Hand-over after the visit to the hospital group. A bank chain wants the same machine.

Their receptionists spend the day walking visitors to lifts and wards. They want a wheeled lobby guide robot with a 27 inch portrait touchscreen, a head that turns and nods, and two arms that swing to point. It greets, answers, leads the visitor and returns to its charger. Plan on 500 a year, at a factory cost of at most €6,000 each, with tooling written off over the first two years.

- **Room:** at most 680 mm wide, 650 mm deep and 1.75 m high, arms at rest. It must turn on the spot within a 0.8 m circle. At most 65 kg, for two people and a van.
- **Screen:** all of it between 500 and 1,350 mm above the floor, for wheelchair users and standing visitors. People push it with 30 N.
- **Gestures:** head 40° to each side and 12° up and down; arms 50° forward and 20° back.
- **Driving:** 0.7 m/s on the level, and a stop within 0.5 m, even on a mopped floor (friction 0.2). Dry ramps of 1:12, taken slower. Hollows of 8 mm in old stone floors. There are open stairs.
- **Safety:** the emergency stop, and a stop on touching someone ahead, must work with the computers hung. Switched off, it must hold on the ramp; with a flat battery, staff must still be able to push it away.
- **Power:** six hours between charges. The docks are already installed: two contacts 60 mm apart, 120 mm above the floor, 29.4 V and 5 A, with an infrared beacon on the centreline at 208 mm.
- **Service:** one technician changes the battery on site in 15 minutes.

The designer's answer:

**What the hall asks of it**

A tall machine on a small base has to brake, climb and be leaned on. I estimate 52 kg, with the centre of gravity 440 mm up. Tipping sums use 52 kg, because a light robot tips more easily. Grip sums use 57 kg, to leave room for growth. The load cases are:

- a hand's 30 N at the screen's upper edge, 1.2 m up: 36 N m;
- braking at 1 m/s² on the level: 52 × 0.44 = 23 N m;
- the same braking down a 1:12 ramp: (52 + 42) N × 0.44 m = 41 N m.

**An axle near the middle**

Two driven wheels steer by their difference in speed. With the axle 100 mm from the back of a 650 mm base, the front would sweep a radius of at least 550 mm, and the circle allows 400. So the axle lies 40 mm ahead of the middle, with a caster near each corner. The farthest corner then sweeps 351 mm.

Hub motors drive directly. A geared motor 120 mm long inboard of each wheel would reach into the battery, which is 135 mm wide and lies low on the centreline. Starting up the ramp takes 47 N for the slope and 57 N for acceleration, or 104 × 0.0825 / 2 = 4.3 N m a wheel before caster drag. The motors give 5 N m rated and 12 peak. At 93 rpm the 165 mm wheels run at 0.8 m/s.

**Grip against tipping**

With six wheels fixed to one plate, a hollow would leave the driven pair hanging. Each motor therefore sits on a milled aluminium swing arm with about 10 mm of travel each way. A 62 N spring gives 62 × 175 / 120 = 90 N at the wheel; motor and arm add about 37 N, for 127 N in all.

More spring means more grip, but it also lifts the body off its casters. Forward, the robot is held by 510 N × 166 mm − 254 N × 146 mm = 48 N m. With 170 N a wheel, about 30 N m would be left while braking down the ramp, against 41 needed. So I stay at 127 N and get grip from geometry. The arm's pivot is 120 mm behind the axle and 45 mm up, so each newton of braking adds 45/120 N of wheel load. Stopping on the level then needs a friction of 57 / (254 + 21) = 0.21.

**Steel low, two posts above**

The bottom plate is 4 mm steel, where weight helps. Two 3 mm aluminium decks stand over it on hexagon standoffs. From the upper deck rise two aluminium I-section posts, 20 by 40 mm, tied by a neck plate. A welded frame would need machining afterwards to place the neck and shoulders; here jig-drilled holes in the posts set the height of every bracket on them. A 30 N push at the screen's upper edge bends the posts by 15 × 946³ / (3 × 69,000 × 97,300) = 0.6 mm.

The touchscreen bolts to an aluminium cradle on the posts, so the shell carries none of its 6 kg. It stands from 600 to 1,201 mm and leans back 9.5°.

Brackets are laser-cut and bent, mostly 1.5 to 3 mm thick. This needs no tooling of their own, and clinch nuts give thin sheet its threads.

**Shells for a thousand robots**

The cost aim spreads tooling over 1,000 robots. An injection mould for a torso shell over 800 mm tall would weigh heavily on each, so skirt, base cover and torso are vacuum formed in ABS, routed and painted. Skirt and base cover are each formed as one ring in one tool, then sawn into front and rear.

Forming asks for draft (1.2° on the base) and gives uneven walls. The upper deck therefore leaves room for the full 7 mm sheet, and slotted bracket feet adjust to the wall as it comes.

Head, collar, waist band, arms, visor and light lenses are smaller, and most need lips, ribs, bosses or a plastic that lets light through. These are injection moulded, mostly with 2.5 mm walls.

**One joint, built three times**

An arm fixed straight to a servo's horn would load the servo's own bearings, and its light's lead would have to wind round outside. Instead, neck and both shoulders share one module. A servo turns a hollow spindle through 1:1 spur gears, and leads pass through the 18 mm bore. A pin in a windowed plate limits travel, so they can't wind up.

The servo gives 1.9 N m at the joint. An arm of 0.5 kg centred 150 mm out needs 0.74 N m. A sideways 30 N at the arm's tip puts 30 × 333 / 19.5 = 512 N on each of the two 6805 bearings, well within their static rating of about 2,600 N.

**A head that gives way**

A finger can get under the chin, so the nod uses a weaker servo, 0.5 N m rated and 1.6 stalled, which a hand can turn back. That only works with the axis near the head's centre of gravity: a 1.5 kg head may be 34 mm out before it uses up 0.5 N m. How far out it really is has yet to be worked out from its parts. The servo and a stub pin in a ball bearing carry the head in a yoke of two bent cheeks.

**Energy, stopping and edges**

The mean draw is estimated at 107 W, so six hours take 642 Wh. Nine tenths of a 24 V, 30 Ah pack would be 648 Wh, only 1% more, and too little for the laser scanner asked for below: at about 8 W in place of the lidar's 2.5, it brings the need to 112.5 × 6 = 675 Wh. So the pack has 35 Ah, and gives 0.9 × 24 × 35 = 756 Wh. At a pitch of 20 mm, its 70 cells of 3.5 Ah, each 18 by 65 mm, take 120 by 240 mm of the case's 135 by 280.

The stop button's first contact tells the motor driver to brake. The second cuts the servos at once and the wheels' contactor 0.8 s later, when spring brakes close. A pressure-sensitive edge round the front acts on the driver's forward limit. No computer is in either path.

Near obstacles, and whenever it backs, the robot creeps at 0.1 m/s. The edge then needs 2 mm to switch and 4.3 mm to stop, or 6.2 on a mopped floor, of the 10 mm that it stands proud. From full speed it stops in 320 + 80 = 400 mm, and the front cliff sensors look 550 mm ahead of the casters.

The brakes hold 2 × 4 / 0.0825 = 97 N against 47 N on the ramp. A pull knob that looks out through the rear door releases them by cable, without power.

**Leads**

Wheel leads hang in loops to clamps under the plate. Others pass the decks in grommets, through rounded windows or round the lower deck's edge, and those to the torso climb the posts' grooves under ties. Door and hatch leads have slack, so both panels can be laid aside.

**Built upward, opened from outside**

Wheels, casters and battery go on the bottom plate, then the lower deck. The upper deck arrives from the bench with posts and electronics. Screen, joints, arms and head follow, then the torso shells. Skirt and base cover go on near the end, because they get kicked and must come off first.

To change the battery, the technician removes four door screws and a keeper with two, unplugs the pack and pulls it out by its handle. Fuses and converters lie under a lid on the base cover's back; the torso's electronics lie behind a hatch.

**Against the brief**

The longer base and the laser scanner asked for below aren't in the model that follows yet, and both hold up its release.

- Width 595 mm of 680, depth about 556 of 650 over touch edge and knob, height 1,548 of 1,750: met. Turning circle 703 mm of 800 with the arms at rest: met.
- Mass 52 kg of 65 by estimate: met, to be weighed.
- Screen from 600 to 1,201 mm, within 500 to 1,350: met. A 30 N push makes 36 N m backward, against 510 N × 206 mm − 254 N × 226 mm = 48 N m at the worst caster position: met on the level. Facing up the ramp, 48 − 42 × 0.44 = 30 N m is left: missed there. The longer base asked for below leaves 40 against 36, which the push test has to confirm on a ramp.
- Head 45° and 15° against 40° and 12°, arms 66° forward and 24° back from the vertical against 50° and 20°: met.
- Speed 0.8 m/s against 0.7: met. Stop in 0.40 m dry, and about 0.41 m mopped at 57 kg, against 0.5: met by calculation.
- Dry ramp: torque is enough. Braking down it leaves about 42 N m of hold against 41, so the rear casters may go light: to be tested, with that longer base. Climbing steadily needs a friction of 47 / (254 − 18) = 0.20, and starting at 1 m/s² 104 / (254 − 39) = 0.48, both before caster drag.
- Hollows of 8 mm: met, with 68 N left on each wheel.
- Stairs: ahead, 550 mm seen against about 410 needed on a mopped floor; behind, about 140 against 15 at creep speed: to be tested.
- Emergency stop without computers, holding switched off, pushing when flat: met in the circuit and brakes. Stop on touch: needs no computer, but is met within the edge's depth at creep speed only, and missed at full speed.
- Six hours: met by calculation on an estimated draw, with 756 Wh against 642, or against 675 with the scanner; to be tested. A pack that has aged below 675 / 756 = 89% of its capacity falls short, and must be changed by then.
- Dock: contacts (60 mm apart, 120 up) and receiver (on the centreline, 208 up) match, and the 7.5 A charging fuse passes its 5 A: met on paper. The release knob stands 3 mm further out than the contacts, so the fit is to be tested at a dock; if the knob touches first, a thicker contact block and longer contact stems must bring the contacts out past it.
- Battery in 15 minutes: to be timed.
- €6,000: not costed; parts, assembly and each robot's share of the tooling have to be added up before release. Formed shells, shared tools, bent sheet and the common joint serve it.

Weak spots remain. Someone who leans hard can tip it, and about 40 N on the stop button lifts the rear casters. So the base must grow 80 mm in length, with the casters 40 mm further out at each end: (510 − 254) × 0.04 = 10 N m more hold, at 636 mm depth and a 769 mm circle. The cliff sensors must move out with the casters, or the front pair's beams graze the skirt. How skirt, base cover, decks, dock door and leads follow that length has to be worked out. With casters touching 218 mm ahead of the axle and 266 behind, the driven wheels hang 218 / 12 × 266 / 484 = 10 mm low at a ramp's foot, nearly all their travel, so grip is to be tested there. A push test must show whether it also needs ballast, which costs grip. From full speed the touch edge acts too late; that case rests on the other sensors. A safety-rated laser scanner in the lidar's place must therefore act on the driver's forward limit, as the edge does, while there is still room to stop short of people; closer up, the robot can then only turn or back away. Such scanners are about 80 mm high, where the lidar has 69, so the seat must be sunk, and the price has to be worked into the €6,000. On a wet ramp it may not climb, and stopping from 0.4 m/s takes about 0.6 m. Below a friction of 47 / (254 + 18) = 0.17 it can't stop there at all. The brief asks for dry ramps only, so staff close a wet ramp to it on its map, at the touchscreen, until the floor is dry. The base's size and the spring force set these limits.

design.py (build123d, millimetres) builds the pieces and their assembly, and ends with product, the parts list, where each made piece names the folder of its shop programs. Its other words: bodies: what moves as one, the first standing still; joins: how the copies of a body hold; joints: a tree, each at 0 in the pose drawn; stops: copies that meet at the end of a range; couples: gears, screws, belts and cables; rolls: how it runs on the floor; springs: their two ends; cables: drawn only; order: each copy with the way it comes from, and how far; show: about six seconds of the product at work; along: threaded on before the wire is fixed; yearly: how many are made in a year; spec: the ratings, loads, sizes and flows of such a product; drives: what moves each axis. Part 1 of 5:

FILE: design.py
"""Lobby guide robot: two hub motor wheels, a turning and nodding head, two swinging arms, a 27 inch touchscreen.

The floor is z = 0 and the robot faces -y, so its own left side is +x.
"""

import functools
import math

from build123d import *


def sin(degrees):
    return math.sin(math.radians(degrees))


def cos(degrees):
    return math.cos(math.radians(degrees))


def tan(degrees):
    return math.tan(math.radians(degrees))


def grid(across, along, x=0, y=0):
    """The corners of a rectangle about x, y."""
    return [(x + i * across / 2, y + j * along / 2) for i in SIDES for j in (-1, 1)]


def mirrored(*points):
    """Each point on the left and on the right."""
    return [(side * x, y) for side in SIDES for x, y in points]


def bolt_circle(diameter, x=0):
    return [(x + diameter / 2 * cos(turn), diameter / 2 * sin(turn)) for turn in (45, 135, 225, 315)]


SIDES = (1, -1)
UP, DOWN = (Align.CENTER, Align.CENTER, Align.MIN), (Align.CENTER, Align.CENTER, Align.MAX)
CLEAR = {2.5: 2.9, 3: 3.4, 4: 4.5, 5: 5.5, 6: 6.6, 8: 9}  # clearance holes, ISO 273 medium
CLINCH = {3: (4.2, 6.3, 1.5), 4: (5.4, 7.9, 2), 5: (6.4, 8.7, 2), 6: (8.7, 11, 4)}  # self-clinching nuts: hole, body, height
WASHER = {2.5: (2.7, 6, 0.5), 4: (4.3, 9, 0.8)}  # ISO 7089
STUD_HOLE = 4  # self-clinching studs M4
LEAD_IN = 0.5
WALL = 3  # formed shells
MOULD_WALL, DRAFT = 2.5, 1  # moulded shells

# Skirt
BASE_W, BASE_L, BASE_R, BASE_DRAFT = 526, 534, 130, 1.2
CORNER_X, CORNER_Y = BASE_W / 2 - BASE_R, BASE_L / 2 - BASE_R
SKIRT_Z, SLOT_Z, WAIST_Z = 46, 216, 252
SKIRT_TOP = WAIST_Z - 2  # its ledge slides under the waist deck and the screw tips there
SKIRT_SEAM, COVER_SEAM = -30, -118  # y where skirt and base cover part into a front and a rear, each of which comes off by itself
THICKEST_WALL = 7  # skirt and base cover are formed from this sheet, and the frame leaves room for all of it at their rims
SLOT_BACK, SLOT_FLAT, SLOT_SWEEP, SLOT_DRAFT = -150, 150, 35, 5  # the wall behind the lidar
SKIRT_EDGE, SKIRT_ROOT = 7, 4
SCOOP_Y, SCOOP_Z, SCOOP_W, SCOOP_FLARE = -247, 161, 92, 24
SKIRT_OPENING = [(140, -132), (228, -70), (228, 175), (165, 246)]  # the ledge passes outside the deck's pillars
LIDAR_NOTCH_W, LIDAR_NOTCH_Y, LIDAR_NOTCH_R = 70, -230, 6  # in the slot's floor, and open to the back
LIGHT_Z, LIGHT_TURN, LIGHT_L, LIGHT_H, LENS_T, LENS_TAPE = 132, 35, 136, 21, 2, 0.05
LIGHT_SLOT_H, LIGHT_SLOT_ARC, LIGHT_SLOT_D, LIGHT_SLOT_DEPTH = 10, 34, 40, 5
DOCK_Z, CONTACT_PITCH, CONTACT_D, CONTACT_H = 120, 60, 24, 4
CONTACTS = mirrored((CONTACT_PITCH / 2, 0))
BLOCK_L, BLOCK_W, BLOCK_T, BLOCK_R, BLOCK_SEAT = 110, 44, 8, 12, 2
REAR_FITTINGS = {"socket": (-70, 88, 16), "receiver": (0, 88, 16), "switch": (70, 88, 16)}  # x, height over the contacts, thread
DOOR_W, DOOR_H, DOOR_Y, DOOR_R, DOOR_GAP = 224, 158, 37, 12, 1  # its middle lies so far over the contacts
JAMB_X, JAMB_W, JAMB_T, JAMB_H, JAMB_FOOT, JAMB_PITCH, JAMB_FOOT_Y = 114, 36, 2, 148, 229, 20, 240
JAMB_NUTS = grid(JAMB_PITCH, 114, y=DOOR_Y + 6)
DOOR_SCREWS, JAMB_SCREWS = (mirrored(*((JAMB_X + x, y) for x, y in JAMB_NUTS if x * side > 0)) for side in (-1, 1))
JAMB_FEET = mirrored((JAMB_PITCH / 2, JAMB_FOOT_Y))
JAMB_SLOT, JAMB_PLAY, COVER_BRACKET_X, COVER_BRACKET_H = 9, 0.15, 88, 34  # slots set each jamb to the formed wall as it comes
COVER_BRACKET_NUT = [(0, JAMB_NUTS[0][1])]
KNOB_X, KNOB_Y, KNOB_D, KNOB_THREAD, KNOB_STROKE = 35, 240, 20, 16, 15  # the brakes' hand release stands on the frame, and looks out through the door
KNOB_Z, KNOB_BRACKET_W, KNOB_BRACKET_T, KNOB_SCREWS = DOCK_Z + REAR_FITTINGS["receiver"][1], 36, 2, mirrored((9, 176))

# Base cover and waist band
BAND_Y, BAND_Z, BAND_SLOPE, BAND_H, BAND_WALL, BAND_EDGE = -260, 381, 23, 24, 3.5, 3.3
BAND = Plane((0, BAND_Y, BAND_Z), (1, 0, 0), (0, -sin(BAND_SLOPE), cos(BAND_SLOPE)))
BAND_FRONT, BAND_BACK, BAND_FRONT_W, BAND_BACK_W, BAND_R, BAND_DRAFT = -255, 76, 510, 484, 122, 0.7
TONGUE_L, TONGUE_T, TONGUE_H, GUIDE_Y, GUIDE_L, GUIDE_H, SHELL_PLAY = 220, 3, 13, -90, 40, 30, 0.3  # on the band: they locate the torso's lower end
COVER_Z, HUMP_BACK, HUMP_SIDE = (240, 546), 172, 8  # how far the hump has drawn in at its top
COVER_EDGE = 6
WAIST_OPENING_W, WAIST_OPENING_L, WAIST_OPENING_Y, WAIST_OPENING_R = 370, 240, -85, 50
LEDGE_OPENING, LEDGE_OPENING_Y = (446, 296, 95), -92  # the cover's ledge lies outside the bridges and only tucks under the band
BRIDGE_X, BRIDGE_W, BRIDGE_T, BRIDGE_ENDS, BRIDGE_SPLAY, BRIDGE_FOOT, BRIDGE_SCREWS = 207, 24, 2, (-162, -22), 85, 24, (-144, -92, -40)
BRIDGE_FEET = mirrored((BRIDGE_X, BRIDGE_ENDS[0] - BRIDGE_FOOT + 9), (BRIDGE_X, BRIDGE_ENDS[1] + BRIDGE_SPLAY + BRIDGE_FOOT - 9))
SONAR_Z, SONAR_D, SONAR_PITCH, SONAR_TURN, SONAR_SIDE_Y = 272, 16, 26, 35, -72
SLEEVE_HOLE, SLEEVE_L, SLEEVE_GRIP = 18, 6, 0.2  # a soft sleeve holds each transducer, and keeps its ringing out of the cover
LID_SLOPE, LID_W, LID_H, LID_R, LID_LAP = 35, 372, 242, 35, 26  # the service lid on the hump
LID = Plane((0, 205, 445), (-1, 0, 0), (0, cos(LID_SLOPE), sin(LID_SLOPE)))
LID_SCREWS = grid(LID_W - 18, 140) + grid(120, LID_H - 18)
LID_SEAL = (16, 24)  # from the lid's edge to both edges of its foam seal, which runs inside the screws
WELL_NUT_D, WELL_NUT_L, WELL_NUT_FLANGE = 8, 11, (11, 2.2)

# Torso: x across, s up the screen, n out of it; the seam between the shells is n = 0
LEAN = 9.5
TORSO = Plane((0, -81, 885), (1, 0, 0), (0, -cos(LEAN), sin(LEAN)))
FACE_N, TORSO_TOP, FACE_TOP, SHOULDER_R, FACE_R = 98, 420, 326, 58, 20
BACK_Y, BACK_TOP, BACK_FLAT, BACK_EDGE = 83, 345, 125, 6
# s, half width at the seam, half width of the flat front, fullness of the front's and of the back's flanks
TORSO_ROWS = [(-540, 256, 130, 2.0, 3.0), (-450, 256, 140, 2.0, 3.0), (-360, 255, 182, 1.6, 2.9), (-270, 252, 194, 1.4, 2.5), (-160, 247, 194, 1.4, 2.0),
              (-40, 243, 194, 1.4, 1.7), (80, 242, 194, 1.4, 1.7), (190, 241, 194, 1.4, 1.9), (290, 240, 194, 1.4, 2.1)]
TORSO_DRAFT, SEAM = 0.08, 0.5
SCREEN_W, SCREEN_H, SCREEN_R, SCREEN_BORDER, SCREEN_T = 344, 609, 12, 8, 33
VESA = 100  # VESA 100, four M4
CRADLE_N, CRADLE_T, CRADLE_CHEEK, CRADLE_SCREWS_Z = FACE_N - WALL - SCREEN_T, 2, (-190, 112), (745, 965)
BOND_X, BOND_S, BOND_W, BOND_L, BOND_HOLE, WING_W = 187, (-230, 150), 10, 30, (5, 12), 60
STRIP_S, STRIP_N, STRIP_T, STRIP_GLUE = (-388, 240), (-26, 15), 4.7, 0.2  # the strips that lap the seam from inside, on lands that are routed to the wall's size
STRIP_KNEE, STRIP_LEAD = -18, 25  # behind this n their edge turns in by this angle, and leads the rear shell on
STRIP_SCREWS_S, STRIP_SCREW_N = range(-370, 211, 145), -11
GRILLE_S, GRILLE_PITCH, GRILLE_HOLES, GRILLE_HOLE = -450, 6, (27, 8), 2.5
SPEAKER, SPEAKER_SCREW_X, GASKET_OPENING = (176, 58, 48), 96, (164, 47, 2)
FOAM_T, FOAM_GAP = 3, 2  # gasket and pads are squeezed by a third
HATCH_W, HATCH_Z, HATCH_R, HATCH_GAP = 220, (625, 1075), 20, 1
RAIL_W, RAIL_H, RAIL_T, RAIL_SCREW_X, RAIL_SCREW_Z = 184, 48, 2, 72, 13
STILE_W, STILE_D, STILE_T, STILE_SCREW_X, STILE_PITCH, STILE_BOLT = 30, 24, 2, 102, 150, 15  # an angle from rail to rail behind each long edge of the hatch
HATCH_RIB, HATCH_RIBS_Z = (178, 6, 15), (680, 785, 895)
STOP_Z, STOP_HOLE = 1150, 22.3  # IEC 60947-5-1 mounting hole
FAN_Z, FAN_SIZE, FAN_PITCH, FAN_T, VENT_W, VENT_PITCH = 985, 80, 71.5, 25, 4, 8  # 80 mm fan
INLETS = mirrored((50, 730))  # in the hatch

# Collar and head
NECK_Y, COLLAR_R, COLLAR_Z, COLLAR_TOP, COLLAR_EDGE, COLLAR_GAP = -20, 103, 1216, 1315.5, 5, 0.4
COLLAR_BACK, COLLAR_BACK_R = 70, 62
COLLAR_SCREWS = [(55, -48), (-55, -48), (0, 52)]
MIC_Y, MIC_PITCH = -70, 28
DEPTH_LENSES, DEPTH_LENS_D, DEPTH_LENS_DROP, DEPTH_SIZE, DEPTH_SCREW_X = (-29, 3, 29), 11, 8, (90, 25, 25), 36
CHEST_Z, CHEST_Y, FACE_LENS_Z, FACE_LENSES = 1259, -104, 1286, ((-9, 14), (12, 9))
CHEST_DIP, CHEST_SIZE, CHEST_BARRELS = 30, (90, 16, 20), (13, 18, 13)  # the chest camera sees from level to 59 degrees down
CHEST_BARREL_D, COLLAR_SHIFT = 9, 3.5  # the collar is lowered so far ahead of its place, and pushed back over the barrels
FACE_CAMERA, FACE_BARREL, FACE_SCREWS = (44, 10, 18), 10, mirrored((17, 4))
HEAD_Z, HEAD_SEAM = 1436, -20
LIP, LIP_H, LIP_PLAY = (1.35, 2.4), 3, 0.15  # head and arms: from the skin to both flanks of the lip that lies in the other half's rebate
# distance from the seam, half width, half height, fullness
HEAD_FRONT_ROWS = [(0, 155, 112, 3.0), (18, 153.5, 110.5, 3.0), (36, 150, 107, 3.1), (52, 144, 102, 3.2), (66, 136, 95, 3.2), (78, 125, 86, 3.2), (90, 110, 74, 3.2)]
HEAD_REAR_ROWS = [(0, 155, 112, 3.0), (22, 153, 111, 2.9), (44, 147, 108, 2.8), (65, 137, 102, 2.7), (84, 123, 92, 2.6), (100, 105, 78, 2.5), (112, 84, 61, 2.4), (120, 60, 43, 2.3), (124, 38, 26, 2.2)]
VISOR_W, VISOR_H, VISOR_FULL, VISOR_R, VISOR_T, VISOR_NOSE, VISOR_DROP, VISOR_TAPE = 286, 172, 3.3, 285, 2, 88, 2, 0.2
HEAD_SPRUE_Y, HEAD_SPRUE_D = -60, 5  # behind the visor, where the sprue is drilled out
DISPLAY_W, DISPLAY_H, DISPLAY_T, DISPLAY_SCREWS, FACE_WINDOW = 165, 100, 7, (140, 70), (160, 92)  # 7 inch panel
HEAD_PLATE_Y, HEAD_PLATE_T, HEAD_BOSSES, HEAD_PILLAR, HEAD_SLOT = -60, 2, (200, 84), 100, (62, 130)
YOKE_GAP, YOKE_T, YOKE_W, YOKE_KNEE, YOKE_R, PITCH_BEARING = 48, 3, 48, (25, 55), 5, (8, 16, 5)
PITCH_Y, NOSE_H = -15, 90  # the pitch axis lies ahead of the neck's, so that chin and nape both stay 6 clear of the collar
PITCH_RANGE, YAW_RANGE, ARM_RANGE = 17, 47, (-62, 32)  # from stop to stop; the controller stays 2 degrees short of each

# Arms
SHOULDER_Z, ARM_X, ARM_HANG = 1168, 255, 6
ARM_R, ARM_TIP_R, ARM_L, DIFFUSER_H, DIFFUSER_EDGE, ARM_CROWN = 55, 26, 307, 21, 6, (21, 7)
ARM_SCREWS, ARM_BOSS_L, ARM_PLATE_T = (50, 140, 215, 290), 12, 2
HUB_D, HUB_L, HUB_RING_D, HUB_RING_L, HUB_NOTCH_D = 50, 40, 72, 10, 63

# Joint module for the neck and both shoulders, z out of its mounting plate
PLATE_T = 3
BEARING_D, BEARING_OD, BEARING_W, INNER_RING_D, OUTER_RING_D, WEB_D = 25, 37, 7, 28.8, 29.3, 34  # 6805
BEARING_Z, SPACER_L, SEAT_PRESS = 2, 12.5, 0.01  # bores N7, journals k5
BEARING_SEAT, JOURNAL = BEARING_OD - 2 * SEAT_PRESS, BEARING_D + SEAT_PRESS
BEARING_TOP = BEARING_Z + 2 * BEARING_W + SPACER_L
HOUSING_D, HOUSING_L, HOUSING_FLANGE_D, HOUSING_FLANGE_T, HOUSING_PILOT_D, HOUSING_PILOT_L, HOUSING_PCD = 44, 31, 66, 7, 44, 2.5, 56
SPINDLE_BORE, SPINDLE_FACE, SPINDLE_END, SPINDLE_FLANGE_D, SPINDLE_FLANGE_T, SPINDLE_PCD = 18, 39, -31, 48, 7, 38
SPIGOT_D, SPIGOT_L, HUB_SPIGOT_D = 24, 2, 29
GEAR_MODULE, GEAR_TEETH, GEAR_W, BACKLASH = 1.5, 34, 10, 0.15
GEAR_Z, GEAR_CENTRES = BEARING_Z - SPACER_L, GEAR_MODULE * GEAR_TEETH
KEY_W, KEY_L, KEY_DEPTH = 3, 8, 1.8  # DIN 6885
LOCK_NUT_D, LOCK_NUT_T, RELIEF_W, RELIEF_D = 38, 9, 2.5, 22.8  # KMK 5, M25 x 1.5
SERVO_L, SERVO_W, SERVO_H, SERVO_NOSE, SERVO_SCREWS = 58.5, 33.5, 44, 13.5, grid(22, 27, x=29)
HORN_D, HORN_H, HORN_PCD = 26, 6, 19
LIMIT_PIN, LIMIT_R, LIMIT_PLAY, LIMIT_PLATE_D = (6, 16), 18, 0.5, 68  # a pin in the spindle's gear runs in a window of the stop plate
DOWEL, DOWEL_AT, DOWEL_PRESS, DOWEL_SLIP, DOWEL_CLEAR = (4, 12), (0, SPINDLE_PCD / 2), 0.02, 0.03, 0.1  # ISO 2338, one at each end of a hub

# Chassis
WHEEL_D, WHEEL_W, TRACK, RIM_D, AXLE_D, AXLE_FLATS, AXLE_L = 165, 44, 400, 132, 16, 14, 58
AXLE_Y, AXLE_Z = -40, WHEEL_D / 2  # ahead of the middle, so that it takes the same push to rock the robot forward as back
BRAKE_ARM, BRAKE_ARM_Z = (52, 18, 9), 28.5  # on each motor: the case of the brake's release lever, where its cable ends
CASTERS = mirrored((155, -202), (174, 202))  # as far out as they swivel inside bumper rail and skirt
CASTER_D, CASTER_W, CASTER_H, CASTER_TRAIL, CASTER_PLATE, CASTER_HOLES, CASTER_T = 65, 24, 80, 16, 60, 46, 2.5
BOTTOM_W, BOTTOM_L, BOTTOM_R, BOTTOM_T = 504, 510, 120, 4
BOTTOM_TOP = CASTER_H + BOTTOM_T
SWING_X, SWING_W, SWING_NOSE, SWING_RISE, SWING_TOP, SWING_PAD, SWING_RANGE = 145, 40, 13, 37, 71, 28, 5
SWING_L, SPRING_L, PAD_L, TAIL_L = 120, 175, 198, 206  # from the pivot to axle, spring, droop pad and the arm's end
PIVOT_Y, PIVOT_Z = AXLE_Y + SWING_L, 45  # behind the axle: each newton of braking presses the wheel down by 45 / 120
PIN_D, BUSH_D, BUSH_L, BUSH_FLANGE_D, BUSH_FLANGE_T, CLIP_D, CLIP_T, CLIP_GROOVE = 10, 12, 12, 18, 1, 8, 1, 1.1  # bushes ISO 3547, clips DIN 6799
PIVOT_GAP, PIVOT_T, PIVOT_W, PIVOT_H, PIVOT_BOLT_X, PIVOT_FOOT_X = SWING_W + 2 * BUSH_FLANGE_T + 0.6, 3, 30, 52, 38, 51
CAP_L, CAP_H, CAP_SCREWS, CAP_GAP, AXLE_PLAY = 2 * SWING_PAD, 30, (24, 36), 0.4, 0.2
# 3.5 N/mm and 62 N as fitted: 127 N and 7.4 N/mm at each wheel, so the wheel's push fades twice as fast as the weight's lever when the robot tilts
SPRING_Y, SPRING_D, SPRING_WIRE, SPRING_COILS, SPRING_FREE, SPRING_SEAT = PIVOT_Y - SPRING_L, 34, 3, 8, 89, 4
BUFFER_D, BUFFER_TIP, BUFFER_L, PAD_Y, PAD_D, PAD_T = 26, 12, 55, PIVOT_Y - PAD_L, 16, 3.5
DECK_T, DECK_Z = 3, 183
DECK_TOP, WAIST_TOP = DECK_Z + DECK_T, WAIST_Z + DECK_T
POST_X, POST_Y, POST_W, POST_D, POST_TOP = 110, -34, 20, 40, 1247
POST_FLANGE, POST_WEB, POST_ROOT, POST_EDGE, POST_THREAD, POST_BACK_THREAD = 10, 6, 3, 0.5, 11, 9.5  # an I section, tapped M5
POST_PITCH = POST_D - POST_FLANGE
NECK_Z = POST_TOP + PLATE_T
SHOULDER_X = ARM_X - HUB_L - SPINDLE_FACE
SHOULDER_BRACKET, SHOULDER_BRACKET_W, SHOULDER_FOOT = (-43, 108), 76, 25
STANDOFF_AF, STANDOFF_THREAD, STANDOFF_X, STANDOFF_PITCH = 13, 15, 80, 168
STANDOFFS = grid(2 * STANDOFF_X, STANDOFF_PITCH, y=POST_Y)
GUSSET_T, GUSSET_L, GUSSET_H, GUSSET_FOOT, GUSSET_SCREWS_Z = 3, 194, 150, 33, (45, 130)
DECK_PILLARS, PILLAR_AF, PILLAR_L, PILLAR_THREAD = mirrored((218, -40), (218, 130)), 8, COLLAR_TOP - MOULD_WALL - NECK_Z, 12
BUMPER_R, BUMPER_Z, BUMPER_H, BUMPER_END, BUMPER_T, BUMPER_DEPTH, BUMPER_TAB, BUMPER_FLANGE = 123, 22, 27, -100, 3, 17, 27, 170
BUMPER_SCREWS = mirrored((70, -242), (238, -117))
KEEL_X, KEEL_T, KEEL_L, KEEL_H, KEEL_FOOT_X, KEEL_SCREW_X = 68, 2, 456, 32, 90, 82  # two angles stiffen the plate between the casters, and guide the battery
BATTERY, BATTERY_Y, HANDLE = (135, 280, 85), 75, (100, 26, 6, 70)  # handle: width, reach, thickness, height
STRAP_Y, STRAP_W, STRAP_T, STRAP_GAP = (-36, 132), 26, 1.5, 0.5  # the pack slides freely under the straps
KEEPER_Y, KEEPER_W, KEEPER_H, KEEPER_T, KEEPER_FOOT, KEEPER_PAD = BATTERY[1] / 2 + FOAM_GAP, 110, 25, 2, 24, (60, 14, 3)
KEEPER_HOLES = mirrored((45, KEEPER_FOOT - 8))
GROMMET_AT, GROMMET_HOLE, GROMMET_BORE, GROMMET_LIP = (-112, 125), 32, 25, (34, 3)
WAIST_GROMMETS, BATTERY_LEAD, LEAD_CLIP = [(-135, 227), (-40, 227)], 5, (0, DOOR_Y + 2)  # for the battery's leads, and for the door's; the clip's stud stands in a door jamb
MOTOR_CABLE, MOTOR_CABLE_X, MOTOR_CABLE_DROP, CLAMP_Y, CLAMP_REACH, CLAMP_T = 7, 62, 6, 86, 13, 2.5
LIDAR_Y, LIDAR_D, LIDAR_H, LIDAR_SCREWS = -191, 68, 64, 32
LOW_CAMERA_Y = SCOOP_Y + 10
SCANNER_PLATE, SCANNER_Y, SCANNER_Z, SCANNER_SHIFT = (108, 100), -185, DECK_Z - DECK_T, 13  # lowered and drawn so far back, it leaves through the bottom plate
SCANNER_SCREWS = mirrored((45, -190), (45, -145))
# Cliff sensors look 25 degrees down: the front pair out of the lidar's slot, 550 ahead of the casters; the rear pair through notches in the skirt's rim, 140 behind them; all outside the wheels' track
CLIFFS = {"waist": (100, -171, -160), "bottom": (228, 95, 0)}  # x, y and turn of the left bracket
CLIFF_DIP, CLIFF_SIZE, CLIFF_SCREWS, CLIFF_EYE, CLIFF_WINDOW = 25, (44, 14, 12), 36, 24, (22, 30, 4)
CLIFF_T, CLIFF_W, CLIFF_LEG, CLIFF_FOOT, CLIFF_FEET = 1.5, 48, 38, 45, mirrored((17.5, 38))
CLIFF_NOTCH_W, CLIFF_NOTCH_H, CLIFF_NOTCH_R, CLIFF_RUN_ON = 30, 28, 8, 8  # the rear pair's notches, and how much longer their windows are in the thick bottom plate
TRAY_Z, TRAY_W, TRAY_H, ELECTRONICS_T, TRAY_SCREWS_Z = 850, 240, 370, 2, 330
BOARD_T, BOARD_R, BOARD_HOLE, BOARD_SPACER, BOARD_MARGIN = 1.6, 3, 3.2, 8, 5
POWER_BOARD, POWER_BOARD_AT = (170, 130), (-80, 150)
IO_BOARD, IO_BOARD_AT = (130, 90), {"waist": (0, -150), "tray": (-32, -60)}
# The middles of the boards' sockets
POWER_SOCKETS = {"battery": (-28, 38), "drives": (-70, 12), "servos": (-63.5, -38), "coil": (0, -35), "stop": (-20, -38), "switch": (18, -38), "logic": (63.5, -38), "dock": (30, 54), "charger": (62, 54),
                 "bumper": (-38, -54), "driver": (-20, -54), "release": (18, -54), "status": (45, -50)}
IO_SOCKETS = {**{f"sensor {k + 1}": (11.5 * (k - 5), 30) for k in range(11)}, "supply": (-56, -30), **{f"out {k + 1}": (11 * k - 45, -30) for k in range(3)},
              **{f"switched {k + 1}": (11 * k - 12, -30) for k in range(3)}, "link": (22, -30), "servo supply": (35.5, -30), "servo bus": (51, -30), "status": (53, 12)}
MAIN_FUSE, FUSE_PEG = (-50, 27), 2.4
# Cased units: what they stand on, x, y, length, width, height, screw, pitch of the screws along and across
UNITS = {"driver": ("under", 0, 186, 150, 86, 31, 4, 2 * KEEL_SCREW_X, 68), "contactor": ("waist", -25, 56, 36, 36, 34, 4, 50, 0),
         "logic converter": ("waist", 150, 26, 74, 74, 30, 4, 0, 88), "servo converter": ("waist", -150, 26, 74, 74, 30, 4, 0, 88),
         "inertial sensor": ("deck", 0, 0, 30, 26, 12, 3, 40, 0), "navigator": ("waist", 92, 170, 130, 110, 42, 4, 144, 80),
         "computer": ("tray", 0, 105, 150, 100, 28, 4, 164, 80), "amplifier": ("tray", 67, -60, 44, 64, 18, 3, 54, 0)}
EAR_T, TIE_Z = 2, (460, 570)


def at(point, z=(0, 0, 1), x=None):
    """A place whose z points the given way."""
    return Plane(point, x_dir=x, z_dir=z).location


def drill(plane, points, diameter, depth=12):
    """Holes square to a plane, as deep to both sides of it."""
    with Locations(plane), Locations(*points):
        Cylinder(diameter / 2, 2 * depth, mode=Mode.SUBTRACT)


def blind(place, diameter, depth):
    """A drilled hole along z of a place, ending in the drill's point."""
    drill(place, [(0, 0)], diameter, depth)
    with Locations(place * Pos(0, 0, depth)):
        Cone(diameter / 2, 0, 0.3 * diameter, align=UP, mode=Mode.SUBTRACT)


def above(plane, height=0):
    """All that lies over a plane."""
    return Solid.make_box(3000, 3000, 1500, Plane(plane.from_local_coords((-1500, -1500, height)), plane.x_dir, plane.z_dir))


def sharp_edges(solid, over):
    """The creases of a solid that lie over the given height."""
    creases = []
    for edge in solid.edges():
        middle, faces = edge.position_at(0.5), [face for face in solid.faces() if any(edge.is_same(e) for e in face.edges())]
        if middle.Z > over and len(faces) == 2 and faces[0].normal_at(middle).dot(faces[1].normal_at(middle)) < cos(8):
            creases.append(edge)
    return creases


def drawn_in(z):
    """How far the draft has drawn the base's wall in at this height."""
    return (z - SKIRT_Z) * tan(BASE_DRAFT)


def on_corner(side, turn, z):
    """A place on the wall of a front corner of the base: z out of it and level, y up."""
    way = Vector(side * sin(turn), -cos(turn), 0)
    return at(Vector(side * CORNER_X, -CORNER_Y, z) + way * (BASE_R - drawn_in(z)), way, (cos(turn), side * sin(turn), 0))


def on_torso(y, z):
    """s and n of a point."""
    point = TORSO.to_local_coords(Vector(0, y, z))
    return point.Y, point.Z


def on_band(x, y, height=0):
    """A place on the base cover's sloping ledge, or so high over it."""
    return BAND.location * Pos(x, (y - BAND_Y) / cos(BAND_SLOPE), height)


def on_wall(turn, along, z):
    """Where a jamb stands at this height: against the base's back wall (turn 0), its left (-90) or its right wall (90)."""
    return Rot(0, 0, turn) * Pos(along, (BASE_W - BASE_L) / 2 * bool(turn) + drawn_in(BOTTOM_TOP) - drawn_in(z), z)


def on_skin(body, point, way):
    """Where a line comes out of a shell's body, z square out of its skin."""
    return at(*max(body.solid().find_intersection_points(Axis(point, way)), key=lambda hit: hit[0].dot(Vector(way))))


DOCK = at((0, BASE_L / 2 - drawn_in(DOCK_Z), DOCK_Z), (0, cos(BASE_DRAFT), sin(BASE_DRAFT)), (-1, 0, 0))
BACK = at((0, BACK_Y, 0), (0, 1, 0), (-1, 0, 0))
JAMB_SKIN = Pos(0, 0, -BOTTOM_TOP) * DOCK  # the outer skin in front of a jamb
DOOR_JAMBS, SKIRT_JAMBS = [on_wall(0, side * JAMB_X, BOTTOM_TOP) for side in SIDES], [on_wall(-90 * side, -side * SKIRT_SEAM, BOTTOM_TOP) for side in SIDES]
COVER_JAMBS = [on_wall(-90 * side, -side * COVER_SEAM, WAIST_TOP) * Pos(0, -JAMB_PLAY) for side in SIDES]
COVER_BRACKETS = [on_wall(0, side * COVER_BRACKET_X, WAIST_TOP) * Pos(0, -JAMB_PLAY) for side in SIDES]
# The screws that hold the front (True) and the rear of each, in its outer skin
SKIRT_SCREWS, COVER_SCREWS = ({front: [jamb * Pos(0, play) * JAMB_SKIN * Pos(x, y) for side, jamb in zip(SIDES, jambs) for x, y in JAMB_NUTS if (side * x < 0) == front] for front in (True, False)}
                              for jambs, play in ((SKIRT_JAMBS, 0), (COVER_JAMBS, JAMB_PLAY)))
COVER_SCREWS[False] += [bracket * Pos(0, JAMB_PLAY) * JAMB_SKIN * Pos(*COVER_BRACKET_NUT[0]) for bracket in COVER_BRACKETS]
CHEST_AT = Pos(0, CHEST_Y, CHEST_Z) * Rot(CHEST_DIP, 0, 0)  # the chest camera looks along its -y
SONARS = [at((0, drawn_in(SONAR_Z) - BASE_L / 2, SONAR_Z), (0, -1, 0), (1, 0, 0)), *(on_corner(side, SONAR_TURN, SONAR_Z) for side in SIDES),
          *(at((side * (BASE_W / 2 - drawn_in(SONAR_Z)), SONAR_SIDE_Y, SONAR_Z), (side, 0, 0), (0, side, 0)) for side in SIDES),
          at((0, BASE_L / 2 - drawn_in(SONAR_Z), SONAR_Z), (0, 1, 0), (-1, 0, 0))]
SONAR_CANS = mirrored((SONAR_PITCH / 2, 0))
LEDGE_SCREWS = mirrored(*((BRIDGE_X, y) for y in BRIDGE_SCREWS))
SHELL_SCREWS = mirrored((RAIL_SCREW_X, HATCH_Z[0] - RAIL_SCREW_Z), (RAIL_SCREW_X, HATCH_Z[1] + RAIL_SCREW_Z))
STILE_NUTS = [(STILE_SCREW_X, (sum(HATCH_Z) + side * STILE_PITCH) / 2) for side in SIDES]
HATCH_SCREWS = mirrored((RAIL_SCREW_X, HATCH_Z[0] + RAIL_SCREW_Z), (RAIL_SCREW_X, HATCH_Z[1] - RAIL_SCREW_Z), *STILE_NUTS)
LOW_LENS_Z = SCANNER_Z - DEPTH_LENS_DROP
INTO_TORSO, INTO_LID = TORSO.location.inverse(), LID.location.inverse()


# ---------------------------------------------------------------- formed shells


@functools.cache
def skirt_body(wall=0, past=0):
    """The skirt as a solid, so much inside its outer skin, and running so far past its rim."""
    inset, root = wall + drawn_in(SKIRT_Z - past), SKIRT_ROOT + wall
    with BuildPart() as slot:
        back = SLOT_BACK + wall * (1 - tan(SLOT_DRAFT))
        flat = SLOT_FLAT - wall * tan(SLOT_SWEEP / 2)
        far = back + (BASE_W - flat) * tan(SLOT_SWEEP)
        with BuildSketch(Plane.XY.offset(SLOT_Z - wall)) as plan:
            Polygon((-BASE_W, -BASE_L), (BASE_W, -BASE_L), (BASE_W, far), (flat, back), (-flat, back), (-BASE_W, far), align=None)
            fillet(plan.vertices().filter_by_position(Axis.X, -SLOT_FLAT - 1, SLOT_FLAT + 1), 80 - wall)
        extrude(amount=60, taper=-SLOT_DRAFT)
        fillet(slot.edges().group_by(Axis.Z)[0], root)
    with BuildPart() as scoop:
        low, half = SCOOP_Z - wall, SCOOP_W / 2 + wall * tan(45 - SCOOP_FLARE / 2)
        with BuildSketch(Plane.XZ.offset(-SCOOP_Y - wall)):
            Polygon((-half, low), (half, low), (half + 90 * tan(SCOOP_FLARE), low + 90), (-half - 90 * tan(SCOOP_FLARE), low + 90), align=None)
        extrude(amount=40)
        fillet(scoop.edges().filter_by_position(Axis.Y, SCOOP_Y - 30, 0).filter_by_position(Axis.Z, 0, low + 60), root)
    with BuildPart() as body:
        with BuildSketch(Plane.XY.offset(SKIRT_Z - past)):
            RectangleRounded(BASE_W - 2 * inset, BASE_L - 2 * inset, BASE_R - inset)
        extrude(amount=SKIRT_TOP - wall - SKIRT_Z + past, taper=BASE_DRAFT)
        add(slot.part, mode=Mode.SUBTRACT)
        add(scoop.part.rotate(Axis((0, SCOOP_Y, SCOOP_Z), (1, 0, 0)), -2 * BASE_DRAFT), mode=Mode.SUBTRACT)
        fillet(sharp_edges(body.part, SKIRT_Z + 1), SKIRT_EDGE - wall)
    return body.part


def skirt_opening():
    with BuildSketch() as opening:
        Polygon(*SKIRT_OPENING, *((-x, y) for x, y in SKIRT_OPENING[::-1]), align=None)
        fillet(opening.vertices(), 30)
    return opening.sketch


def lidar_notch():
    with BuildSketch() as notch, Locations((0, LIDAR_NOTCH_Y)):
        RectangleRounded(LIDAR_NOTCH_W, SKIRT_OPENING[0][1] + 20 - LIDAR_NOTCH_Y, LIDAR_NOTCH_R, align=(Align.CENTER, Align.MIN))
    return notch.sketch


def part_at(seam, front):
    """Keeps the front or the rear of the part at hand."""
    split(bisect_by=Plane.XZ.offset(-seam + (SEAM if front else -SEAM) / 2), keep=Keep.TOP if front else Keep.BOTTOM)


def light_slot(side):
    """The middle line of the slot behind a light lens, as its centre, radius and first angle."""
    return (side * CORNER_X, -CORNER_Y), BASE_R - drawn_in(LIGHT_Z) - LIGHT_SLOT_DEPTH + LIGHT_SLOT_D / 2, side * LIGHT_TURN - 90 - LIGHT_SLOT_ARC / 2


def door_outline(grow=0):
    with BuildSketch() as outline, Locations((0, DOOR_Y)):
        RectangleRounded(DOOR_W + 2 * grow, DOOR_H + 2 * grow, DOOR_R + grow)
    return outline.sketch


def cliff_notch(side):
    """The notch that a rear cliff sensor looks through, square to the back wall and centred on the rim."""
    with BuildSketch() as notch, Locations((side * CLIFFS["bottom"][0], SKIRT_Z - DOCK_Z)):
        RectangleRounded(CLIFF_NOTCH_W, 2 * CLIFF_NOTCH_H, CLIFF_NOTCH_R)
    return notch.sketch


def skirt_half(front):
    with BuildPart() as half:
        add(skirt_body())
        add(skirt_body(WALL, 5), mode=Mode.SUBTRACT)
        extrude(Plane.XY.offset(SKIRT_TOP + 1) * skirt_opening(), -WALL - 2, mode=Mode.SUBTRACT)
        part_at(SKIRT_SEAM, front)
        for screw in SKIRT_SCREWS[front]:
            drill(screw, [(0, 0)], CLEAR[4], 6)
    return half.part


def make_skirt_front():  # slides off forward, past the lidar
    with BuildPart() as skirt:
        add(skirt_half(True))
        extrude(Plane.XY.offset(SLOT_Z - WALL - 1) * lidar_notch(), WAIST_Z - SLOT_Z + WALL, mode=Mode.SUBTRACT)
        drill(Plane.XZ.offset(-SCOOP_Y), [(x, LOW_LENS_Z) for x in DEPTH_LENSES], DEPTH_LENS_D, 8)
        for side in SIDES:
            with BuildSketch(Plane.XY.offset(LIGHT_Z)):
                SlotArc(CenterArc(*light_slot(side), LIGHT_SLOT_ARC, mode=Mode.PRIVATE), LIGHT_SLOT_D)
            extrude(amount=LIGHT_SLOT_H / 2, both=True, mode=Mode.SUBTRACT)
    return skirt.part


def make_skirt_rear():  # slides off backward
    with BuildPart() as skirt:
        add(skirt_half(False))
        extrude(DOCK * door_outline(DOOR_GAP), 2 * WALL, both=True, mode=Mode.SUBTRACT)
        for side in SIDES:
            extrude(DOCK * cliff_notch(side), -BASE_R, mode=Mode.SUBTRACT)
        drill(DOCK, JAMB_SCREWS, CLEAR[4])
    return skirt.part


def make_door():  # for the battery
    with BuildPart() as door:
        extrude(door_outline(), -WALL)
        drill(Plane.XY, DOOR_SCREWS, CLEAR[4])
        drill(Plane.XY, CONTACTS, CLEAR[6])
        for x, y, thread in REAR_FITTINGS.values():
            drill(Plane.XY, [(x, y)], thread + 0.25)
        drill(Plane.XY, [(-KNOB_X, KNOB_Z - DOCK_Z)], KNOB_D + 2)
    return door.part


@functools.cache
def cover_body(wall=0):
    """The base cover as a solid: upright in front, a hump behind, and a sloping ledge on top."""
    with BuildPart() as body:
        low, high = COVER_Z
        for share in (k / 8 for k in range(9)):
            z, slope = low + share * (high - low), 4 * share ** 3 * HUMP_BACK / (high - low)
            inset, side, back = wall + drawn_in(z), share ** 8 * HUMP_SIDE, share ** 4 * HUMP_BACK + wall * (math.hypot(1, slope) - 1)
            with BuildSketch(Plane.XY.offset(z)), Locations((0, -back / 2)):
                RectangleRounded(BASE_W - 2 * (inset + side), BASE_L - 2 * inset - back, BASE_R - inset)
        loft()
        split(bisect_by=BAND.offset(-wall - SEAM), keep=Keep.BOTTOM)
        fillet(body.faces().filter_by(GeomType.PLANE).sort_by(Axis.Z)[-1].edges(), COVER_EDGE - wall)
    return body.part


def waist_opening():
    with BuildSketch() as opening, Locations((0, WAIST_OPENING_Y)):
        RectangleRounded(WAIST_OPENING_W, WAIST_OPENING_L, WAIST_OPENING_R)
    return opening.sketch


def ledge_opening():
    with BuildSketch() as opening, Locations((0, LEDGE_OPENING_Y)):
        RectangleRounded(*LEDGE_OPENING)
    return opening.sketch


def lid_outline(inset=0):
    with BuildSketch() as outline:
        RectangleRounded(LID_W - 2 * inset, LID_H - 2 * inset, LID_R - inset)
    return outline.sketch


@functools.cache
def lid_nuts():
    return [on_skin(cover_body(), LID.from_local_coords(point), LID.z_dir) for point in LID_SCREWS]


def lid_body(wall=0):
    """The hump as the lid covers it, on the flanges of its rubber nuts."""
    return cover_body(wall - WALL - WELL_NUT_FLANGE[1])


def lid_screws():
    return [at(on_skin(lid_body(), nut.position, Plane(nut).z_dir).position, Plane(nut).z_dir) for nut in lid_nuts()]


def make_service_lid():  # over fuses, power board, contactor, converters and navigator
    with BuildPart() as lid:
        extrude(lid_outline(), 50, both=True)
        add(INTO_LID * lid_body(), mode=Mode.INTERSECT)
        add(INTO_LID * lid_body(WALL), mode=Mode.SUBTRACT)
        for screw in lid_screws():
            drill(INTO_LID * screw, [(0, 0)], CLEAR[5], 6)
    return lid.part


def cover_half(front):
    with BuildPart() as half:
        add(cover_body())
        split(bisect_by=Plane.XY.offset(SKIRT_TOP + SEAM))
        add(cover_body(WALL), mode=Mode.SUBTRACT)
        extrude(Plane.XY.offset(WAIST_Z) * ledge_opening(), 400, mode=Mode.SUBTRACT)
        part_at(COVER_SEAM, front)
        for screw in COVER_SCREWS[front]:
            drill(screw, [(0, 0)], CLEAR[4], 6)
        for sonar in SONARS[:3] if front else SONARS[3:]:
            drill(sonar, SONAR_CANS, SLEEVE_HOLE)
    return half.part


def make_base_cover_front():  # slides off forward, down the band's slope
    return cover_half(True)


def make_base_cover_rear():  # slides off backward
    with BuildPart() as cover:
        add(cover_half(False))
        extrude(LID * lid_outline(LID_LAP), 50, both=True, mode=Mode.SUBTRACT)
        for nut in lid_nuts():
            drill(nut, [(0, 0)], WELL_NUT_D, 6)
    return cover.part


def bulge(depth, fullness):
    """How much of a flank's width is left at this share of the shell's depth."""
    return (1 - TORSO_DRAFT) * (1 - depth ** fullness) ** (1 / fullness) + TORSO_DRAFT * (1 - depth)


def torso_section(turn, front, wall):
    """One outline of a torso shell, from the seam (turn 0) to the flat front or back (turn 90); under 0 it runs past the seam."""
    share, inset = sin(turn), wall * cos(turn * 0.95)
    flank = (lambda fullness: bulge(share, fullness)) if turn >= 0 else (lambda fullness: 1 - share * 2 * TORSO_DRAFT)
    flat_top = FACE_TOP if front else BACK_TOP
    top = flat_top + (TORSO_TOP - flat_top) * flank(1.7 if front else 2) - inset
    r = FACE_R + (SHOULDER_R - FACE_R) * flank(2) - inset
    rows = [((flat + (half - flat) * flank(full) if front else BACK_FLAT + (half - BACK_FLAT) * flank(full_back)) - inset, s) for s, half, flat, full, full_back in TORSO_ROWS]
    rows[0] = (rows[0][0], rows[0][1] + wall + 12 * share)  # the end that is trimmed off has draft too

    def point(x, s):
        deep = FACE_N - wall if front else (TORSO.origin.Y + s * sin(LEAN) + wall - BACK_Y) / cos(LEAN)
        return Vector(x, s, share * deep)

    x, sag = rows[-1][0], r * (1 - cos(45))
    edges = [Edge.make_line(point(x - r, top), point(r - x, top)), Edge.make_line(point(*rows[0]), point(-rows[0][0], rows[0][1]))]
    for side in SIDES:
        edges.append(Edge.make_spline([*(point(side * a, s) for a, s in rows[:-1]), point(side * x, top - r)], parameters=list(range(len(rows)))))
        edges.append(Edge.make_three_point_arc(point(side * x, top - r), point(side * (x - sag), top - sag), point(side * (x - r), top)))
    return Wire(edges)


@functools.cache
def torso_body(front, wall=0):
    """A half of the torso as a solid, in x, s, n. The rear half is closed underneath by a floor on the band's slope."""
    with BuildPart() as body:
        add(Solid.make_loft([torso_section(turn, front, wall) for turn in (-10, 0, 11, 22, 34, 46, 58, 69, 80, 90)]))
        if not front:
            floor = Plane(INTO_TORSO * BAND.offset(BAND_H + SEAM + wall).location)
            split(bisect_by=floor)
            edges = min(body.faces().filter_by(GeomType.PLANE), key=lambda face: abs(floor.to_local_coords(face.center()).Z)).edges()
            fillet(edges.sort_by(Axis.Z)[:-1], BACK_EDGE - wall)
    return body.part


def collar_outline(grow=0):
    """Round in front, flatter behind; about the neck's axis."""
    r, back = COLLAR_R + grow, COLLAR_BACK + grow
    with BuildSketch() as outline:
        with BuildLine():
            ThreePointArc((-r, 0), (0, -r), (r, 0))
            FilletPolyline((r, 0), (r, back), (-r, back), (-r, 0), radius=COLLAR_BACK_R + grow)
        make_face()
    return outline.sketch


def torso_notches(front):
    """Openings on the seam for the collar and both shoulder hubs."""
    with BuildPart() as collar:
        extrude(Plane((0, NECK_Y, COLLAR_Z - 20)) * collar_outline(COLLAR_GAP), 150)
    add(INTO_TORSO * collar.part, mode=Mode.SUBTRACT)
    with BuildPart() as hubs:
        with BuildSketch(Plane.YZ), Locations((POST_Y + (1 if front else -1) * HUB_L / 2, SHOULDER_Z)):
            SlotCenterToCenter(HUB_L, HUB_NOTCH_D)
        extrude(amount=ARM_X, both=True)
    add(INTO_TORSO * hubs.part, mode=Mode.SUBTRACT)


@functools.cache
def seam_screws(side, wall=0):
    """Places along the rear shell's edge, on its outer skin or so far inside it."""
    return [on_skin(torso_body(False), (0, s, STRIP_SCREW_N), (side, 0, 0)) * Pos(0, 0, -wall) for s in STRIP_SCREWS_S]


@functools.cache
def strip_lead(side):
    """What is taken from the room along a seam strip's rear edge, so that this turns inward."""
    def section(s):
        x = on_skin(torso_body(False, WALL), (0, s, STRIP_KNEE), (1, 0, 0)).position.X
        corners = [(x + 5 * tan(STRIP_LEAD), STRIP_KNEE + 5), (x - 15 * tan(STRIP_LEAD), STRIP_KNEE - 15), (x + 20, STRIP_KNEE - 15), (x + 20, STRIP_KNEE + 5)]
        return Wire.make_polygon([(side * a, s, n) for a, n in corners])

    low, high = STRIP_S[0] - 6, STRIP_S[1] + 6
    return Solid.make_loft([section(low + k * (high - low) / 10) for k in range(11)])


def seam_room(side, inset, past=0):
    """The room inside both shells along a seam strip and so far past its edges, drawn in from their walls."""
    with BuildPart() as room, Locations((-side * inset, 0)):
        for front, n in zip((False, True), STRIP_N):
            band = Solid.make_box(120, STRIP_S[1] - STRIP_S[0] + 2 * past, abs(n) + past, Plane((side * BASE_W / 2 - 60, STRIP_S[0] - past, 0 if front else n - past)))
            add(band & torso_body(front, WALL))
        add(Pos(side * inset * (1 - 1 / cos(STRIP_LEAD)), 0) * strip_lead(side), mode=Mode.SUBTRACT)
    return room.part


def seam_strip(side):
    """Glued into the front shell in a jig, whose pins enter its end inserts; the rear shell slides over it and is screwed to it."""
    with BuildPart() as strip:
        add(seam_room(side, STRIP_GLUE))
        add(seam_room(side, STRIP_GLUE + STRIP_T, 4), mode=Mode.SUBTRACT)
        for screw in seam_screws(side):
            drill(screw, [(0, 0)], BOND_HOLE[0])
    return strip.part


def make_left_seam_strip():
    return seam_strip(1)


def make_right_seam_strip():
    return seam_strip(-1)


def make_torso_front():
    with BuildPart() as shell:
        add(torso_body(True))
        split(bisect_by=Plane.XY.offset(SEAM / 2))
        add(torso_body(True, WALL), mode=Mode.SUBTRACT)
        split(bisect_by=Plane(INTO_TORSO * BAND.offset(BAND_H + SEAM).location))
        with BuildSketch(Plane.XY.offset(FACE_N)):
            RectangleRounded(SCREEN_W, SCREEN_H, SCREEN_R)
            with Locations((0, GRILLE_S)), GridLocations(GRILLE_PITCH, GRILLE_PITCH, *GRILLE_HOLES):
                Circle(GRILLE_HOLE / 2)
        extrude(amount=2 * WALL, both=True, mode=Mode.SUBTRACT)
        torso_notches(True)
    return shell.part


def hatch_outline(grow=0):
    with BuildSketch() as outline, Locations((0, sum(HATCH_Z) / 2)):
        RectangleRounded(HATCH_W + 2 * grow, HATCH_Z[1] - HATCH_Z[0] + 2 * grow, HATCH_R + grow)
    return outline.sketch


def floor_opening():
    """The opening in the rear shell's floor, in x and s."""
    top = (INTO_TORSO * on_band(0, WAIST_OPENING_Y + WAIST_OPENING_L / 2, BAND_H)).position.Y
    with BuildSketch() as opening, Locations((0, top - 70)):
        RectangleRounded(WAIST_OPENING_W, 140, 15)
    return opening.sketch


def make_torso_rear():  # hatch opening, floor, seam screws and stop button
    back = INTO_TORSO * BACK
    with BuildPart() as shell:
        add(torso_body(False))
        split(bisect_by=Plane.XY.offset(-SEAM / 2), keep=Keep.BOTTOM)
        add(torso_body(False, WALL), mode=Mode.SUBTRACT)
        extrude(back * hatch_outline(HATCH_GAP), 2 * WALL, both=True, mode=Mode.SUBTRACT)
        extrude(floor_opening(), -300, mode=Mode.SUBTRACT)
        drill(back, SHELL_SCREWS, CLEAR[4])
        drill(back, [(0, STOP_Z)], STOP_HOLE)
        for screw in seam_screws(1) + seam_screws(-1):
            drill(screw, [(0, 0)], CLEAR[5], 6)  # a size up, for the strips' place
        torso_notches(False)
    return shell.part

def make_hatch():
    with BuildPart() as hatch:
        with BuildSketch():
            add(hatch_outline())
            with Locations(*HATCH_SCREWS, *grid(FAN_PITCH, FAN_PITCH, y=FAN_Z)):
                Circle(CLEAR[4] / 2, mode=Mode.SUBTRACT)
            for row in range(-4, 5):
                with Locations((0, FAN_Z), *INLETS), Locations((0, row * VENT_PITCH)):
                    SlotOverall(2 * round(math.sqrt((FAN_SIZE / 2 - 3) ** 2 - (row * VENT_PITCH) ** 2)), VENT_W, mode=Mode.SUBTRACT)
        extrude(amount=-WALL)
    return hatch.part


# ---------------------------------------------------------------- mouldings


def band_body(inset=0):
    """The waist band's outline, carried up through the whole of its slope with draft."""
    front, back = BAND_FRONT_W / 2 - inset, BAND_BACK_W / 2 - inset
    with BuildPart() as body:
        with BuildSketch(Plane.XY.offset(BAND_Z - 40)) as plan:
            Polygon((-front, BAND_FRONT + inset), (front, BAND_FRONT + inset), (back, BAND_BACK - inset), (-back, BAND_BACK - inset), align=None)
            fillet(plan.vertices(), BAND_R - inset)
        extrude(amount=260, taper=-BAND_DRAFT)
    return body.part


def band_opening():
    with BuildPart() as opening:
        extrude(Plane.XY.offset(BAND_Z - 40) * waist_opening(), 260, taper=-BAND_DRAFT)
    return opening.part


def band_hollow():
    with BuildPart() as hollow:
        add(band_body(BAND_WALL))
        split(bisect_by=BAND.offset(BAND_WALL))
        fillet(hollow.faces().sort_by(Axis.Z)[0].edges(), BAND_WALL / 4)
    return hollow.part


def band_rib(point, length, width, turn, low, high):
    """An upright rib with round ends and draft, between two heights over the band's underside. It has its width halfway up."""
    with BuildPart() as rib:
        with BuildSketch(Plane.XY.offset(on_band(*point).position.Z + (low + high) / 2 / cos(BAND_SLOPE) - 30)), Locations(point):
            SlotOverall(length, width + 60 * tan(BAND_DRAFT), rotation=turn)
        extrude(amount=60, taper=BAND_DRAFT)
        split(bisect_by=BAND.offset(low))
        split(bisect_by=BAND.offset(high), keep=Keep.BOTTOM)
    return rib.part


def band_blank():
    with BuildPart() as band:
        add(band_body())
        split(bisect_by=BAND)
        fillet(band.faces().sort_by(Axis.Z)[0].edges(), BAND_EDGE)
        split(bisect_by=BAND.offset(BAND_H), keep=Keep.BOTTOM)
        add(band_hollow(), mode=Mode.SUBTRACT)
        add(band_opening(), mode=Mode.SUBTRACT)
        tongue = band_rib((0, BAND_FRONT + 0.9), TONGUE_L, TONGUE_T, 0, BAND_H - 1, BAND_H + TONGUE_H)
        add(tongue - above(TORSO, FACE_N - WALL - SHELL_PLAY))  # behind the front shell's lower edge
        for x, y in mirrored(((WAIST_OPENING_W - BAND_WALL) / 2 - SHELL_PLAY, GUIDE_Y)):  # in the opening of the rear shell's floor
            add(band_rib((x, y), GUIDE_L + 14, 14, 90, 0, BAND_WALL))
            add(band_rib((x, y), GUIDE_L, BAND_WALL, 90, BAND_WALL, GUIDE_H))
    return band.part


def make_waist_band():
    with BuildPart() as band:
        add(band_blank())
        for x, y in LEDGE_SCREWS:
            drill(on_band(x, y), [(0, 0)], CLEAR[4], 6)
    return band.part


def collar_body(wall=0, past=0):
    with BuildPart() as body:
        extrude(Plane.XY.offset(-past) * collar_outline(past * tan(DRAFT) - wall), COLLAR_TOP - COLLAR_Z - wall + past, taper=DRAFT)
        fillet(body.edges().group_by(Axis.Z)[-1], COLLAR_EDGE - wall)
    return body.part


def collar_notch():
    """The neck plate passes under the collar's sides."""
    with BuildPart() as notch:
        with BuildSketch(Plane.YZ) as side, Locations((POST_Y - NECK_Y, -1)):
            Trapezoid(POST_D + 46 + 2 * COLLAR_SHIFT, NECK_Z - COLLAR_Z + 3, 80, align=(Align.CENTER, Align.MIN))
            fillet(side.vertices().group_by(Axis.Y)[-1], 3)
        extrude(amount=COLLAR_R + 5, both=True)
    return notch.part


COLLAR_AT = Pos(0, NECK_Y, COLLAR_Z)
COLLAR_TOP_HOLES = [([(0, 0)], HUB_D + 3), (COLLAR_SCREWS, CLEAR[4]), ([((k - 1.5) * MIC_PITCH, MIC_Y) for k in range(4)], 2)]
COLLAR_EYES = [*((CHEST_AT * Pos(x, -length) * Rot(-90, 0, 0), DEPTH_LENS_D) for x, length in zip(DEPTH_LENSES, CHEST_BARRELS)),
               *((at((x, NECK_Y - COLLAR_R + MOULD_WALL, FACE_LENS_Z), (0, 1, 0)), d) for x, d in FACE_LENSES)]  # each a place whose z points inward, and a diameter


def collar_blank():
    with BuildPart() as collar:
        add(collar_body())
        add(collar_body(MOULD_WALL, 1), mode=Mode.SUBTRACT)
        add(collar_notch(), mode=Mode.SUBTRACT)
        for points, diameter in COLLAR_TOP_HOLES:
            drill(Plane.XY.offset(COLLAR_TOP - COLLAR_Z), points, diameter, 4)
    return collar.part


def make_collar():
    with BuildPart() as collar:
        add(collar_blank())
        for eye, diameter in COLLAR_EYES:
            drill(COLLAR_AT.inverse() * eye, [(0, 0)], diameter, 15)
    return collar.part


def oval(half_w, half_h, fullness, z=0, y=0):
    """A superellipse: 2 is an ellipse, 6 nearly square."""
    points = []
    for k in range(32):
        c, s = cos(k * 360 / 32), sin(k * 360 / 32)
        reach = (abs(c) ** fullness + abs(s) ** fullness) ** (-1 / fullness)
        points.append((half_w * reach * c, y + half_h * reach * s, z))
    return Wire([Edge.make_spline(points, periodic=True, parameters=list(range(33)))])


@functools.cache
def head_body(front, wall=0):
    """A half of the head as a solid: x across, y up, z away from the seam."""
    rows, wires = HEAD_FRONT_ROWS if front else HEAD_REAR_ROWS, []
    for k, (z, half_w, half_h, fullness) in enumerate(rows):
        under, over = rows[max(k - 1, 0)], rows[min(k + 1, len(rows) - 1)]
        slope = math.degrees(math.atan2((under[1] - over[1] + under[2] - over[2]) / 2, over[0] - under[0]))
        wires.append(oval(half_w - wall * cos(slope), half_h - wall * cos(slope), fullness, z - wall * (sin(slope) if k else 0.4)))
    body = Solid.make_loft(wires)
    return body & visor_ball(wall and VISOR_T + VISOR_TAPE + 0.8 * wall) if front else body


def visor_ball(inside=0):
    """The sphere of the visor's face, or one so far inside it."""
    return Solid.make_sphere(VISOR_R - inside, Plane((0, -VISOR_DROP, VISOR_NOSE - VISOR_R), (0, 0, -1), (0, 1, 0)))


def visor_prism(grow=0):
    """The visor's outline, carried along z with draft."""
    return Solid.make_loft([oval(VISOR_W / 2 + grow + (z - 55) * tan(2), VISOR_H / 2 + grow + (z - 55) * tan(2), VISOR_FULL, z, -VISOR_DROP) for z in (25, 110)], ruled=True)


def head_slot(front):
    """The neck's way through the underside of the head."""
    with BuildPart() as slot:
        with BuildSketch(Plane.XZ.offset(70)), Locations((0, HEAD_SEAM if front else -HEAD_SEAM)):
            w, l = HEAD_SLOT
            Polygon((-w / 2 - 1.5, -l / 2), (w / 2 + 1.5, -l / 2), (w / 2 - 1.5, l / 2), (-w / 2 + 1.5, l / 2), align=None)
        extrude(amount=60)
        fillet(slot.edges().filter_by(Axis.Y), 22)
    return slot.part


BOSS_Z, WELL_Z = HEAD_SEAM - HEAD_PLATE_Y, HEAD_PLATE_Y + HEAD_PLATE_T + HEAD_PILLAR - HEAD_SEAM


def head_bosses():
    """Four bosses for M4 inserts behind the visor."""
    with BuildPart() as bosses:
        with Locations(Plane.XY.offset(BOSS_Z)), GridLocations(*HEAD_BOSSES, 2, 2):
            Cone(4.5, 4.5 + 40 * tan(0.6), 40, align=UP)
        add(visor_ball(VISOR_T + VISOR_TAPE + 1), mode=Mode.INTERSECT)
        with Locations(Plane.XY.offset(BOSS_Z)), GridLocations(*HEAD_BOSSES, 2, 2):
            Cone(2.5, 2.35, 21, align=UP, mode=Mode.SUBTRACT)
    return bosses.part


def head_recess():
    """The visor's seat, and the window for the face display."""
    with BuildPart() as recess:
        add(visor_prism(0.3))
        add(visor_ball(VISOR_T + VISOR_TAPE), mode=Mode.SUBTRACT)
        with BuildSketch(Plane.XY.offset(BOSS_Z + 15)):
            RectangleRounded(*FACE_WINDOW, 8)
        extrude(amount=VISOR_NOSE - BOSS_Z - 10, taper=-2)
    return recess.part


def head_rim(inset, z0, z1, lean):
    """The seam's outline, so far inside the skin at z = 0, as a solid between two heights; it draws in by lean for each millimetre of z."""
    _, half_w, half_h, fullness = HEAD_FRONT_ROWS[0]
    return Solid.make_loft([oval(half_w - inset - lean * z, half_h - inset - lean * z, fullness, z) for z in (z0, z1)], ruled=True)


def head_blank():
    with BuildPart() as shell:
        add(head_body(True))
        add(head_body(True, MOULD_WALL), mode=Mode.SUBTRACT)
        add(head_rim(LIP[0], -LIP_H, 0, -tan(2 * DRAFT)) - head_rim(LIP[1], -LIP_H - 1, 1, tan(DRAFT / 2)))
        add(head_bosses())
        add(head_recess(), mode=Mode.SUBTRACT)
        add(head_slot(True), mode=Mode.SUBTRACT)
    return shell.part


def make_head_front():
    with BuildPart() as shell:
        add(head_blank())
        drill(Plane.XY.offset(VISOR_NOSE), [(0, HEAD_SPRUE_Y)], HEAD_SPRUE_D, 20)
    return shell.part


def head_wells():
    """Four screw wells in the back of the head: their walls, and their holes."""
    with BuildPart() as walls:
        with Locations(Plane.XY.offset(WELL_Z)), GridLocations(*HEAD_BOSSES, 2, 2):
            Cone(7, 7 + 50 * tan(DRAFT), 50, align=UP)
        add(head_body(False, MOULD_WALL / 2), mode=Mode.INTERSECT)
    with BuildPart() as holes:
        with Locations(Plane.XY.offset(WELL_Z + MOULD_WALL)), GridLocations(*HEAD_BOSSES, 2, 2):
            Cone(5, 5 + 50 * tan(DRAFT), 50, align=UP)
            Cylinder(CLEAR[4] / 2, MOULD_WALL + 1, align=DOWN)
    return walls.part, holes.part


def head_rebate():
    return head_rim(LIP[0] - LIP_PLAY, -1, LIP_H + 2 * LIP_PLAY, tan(2 * DRAFT))
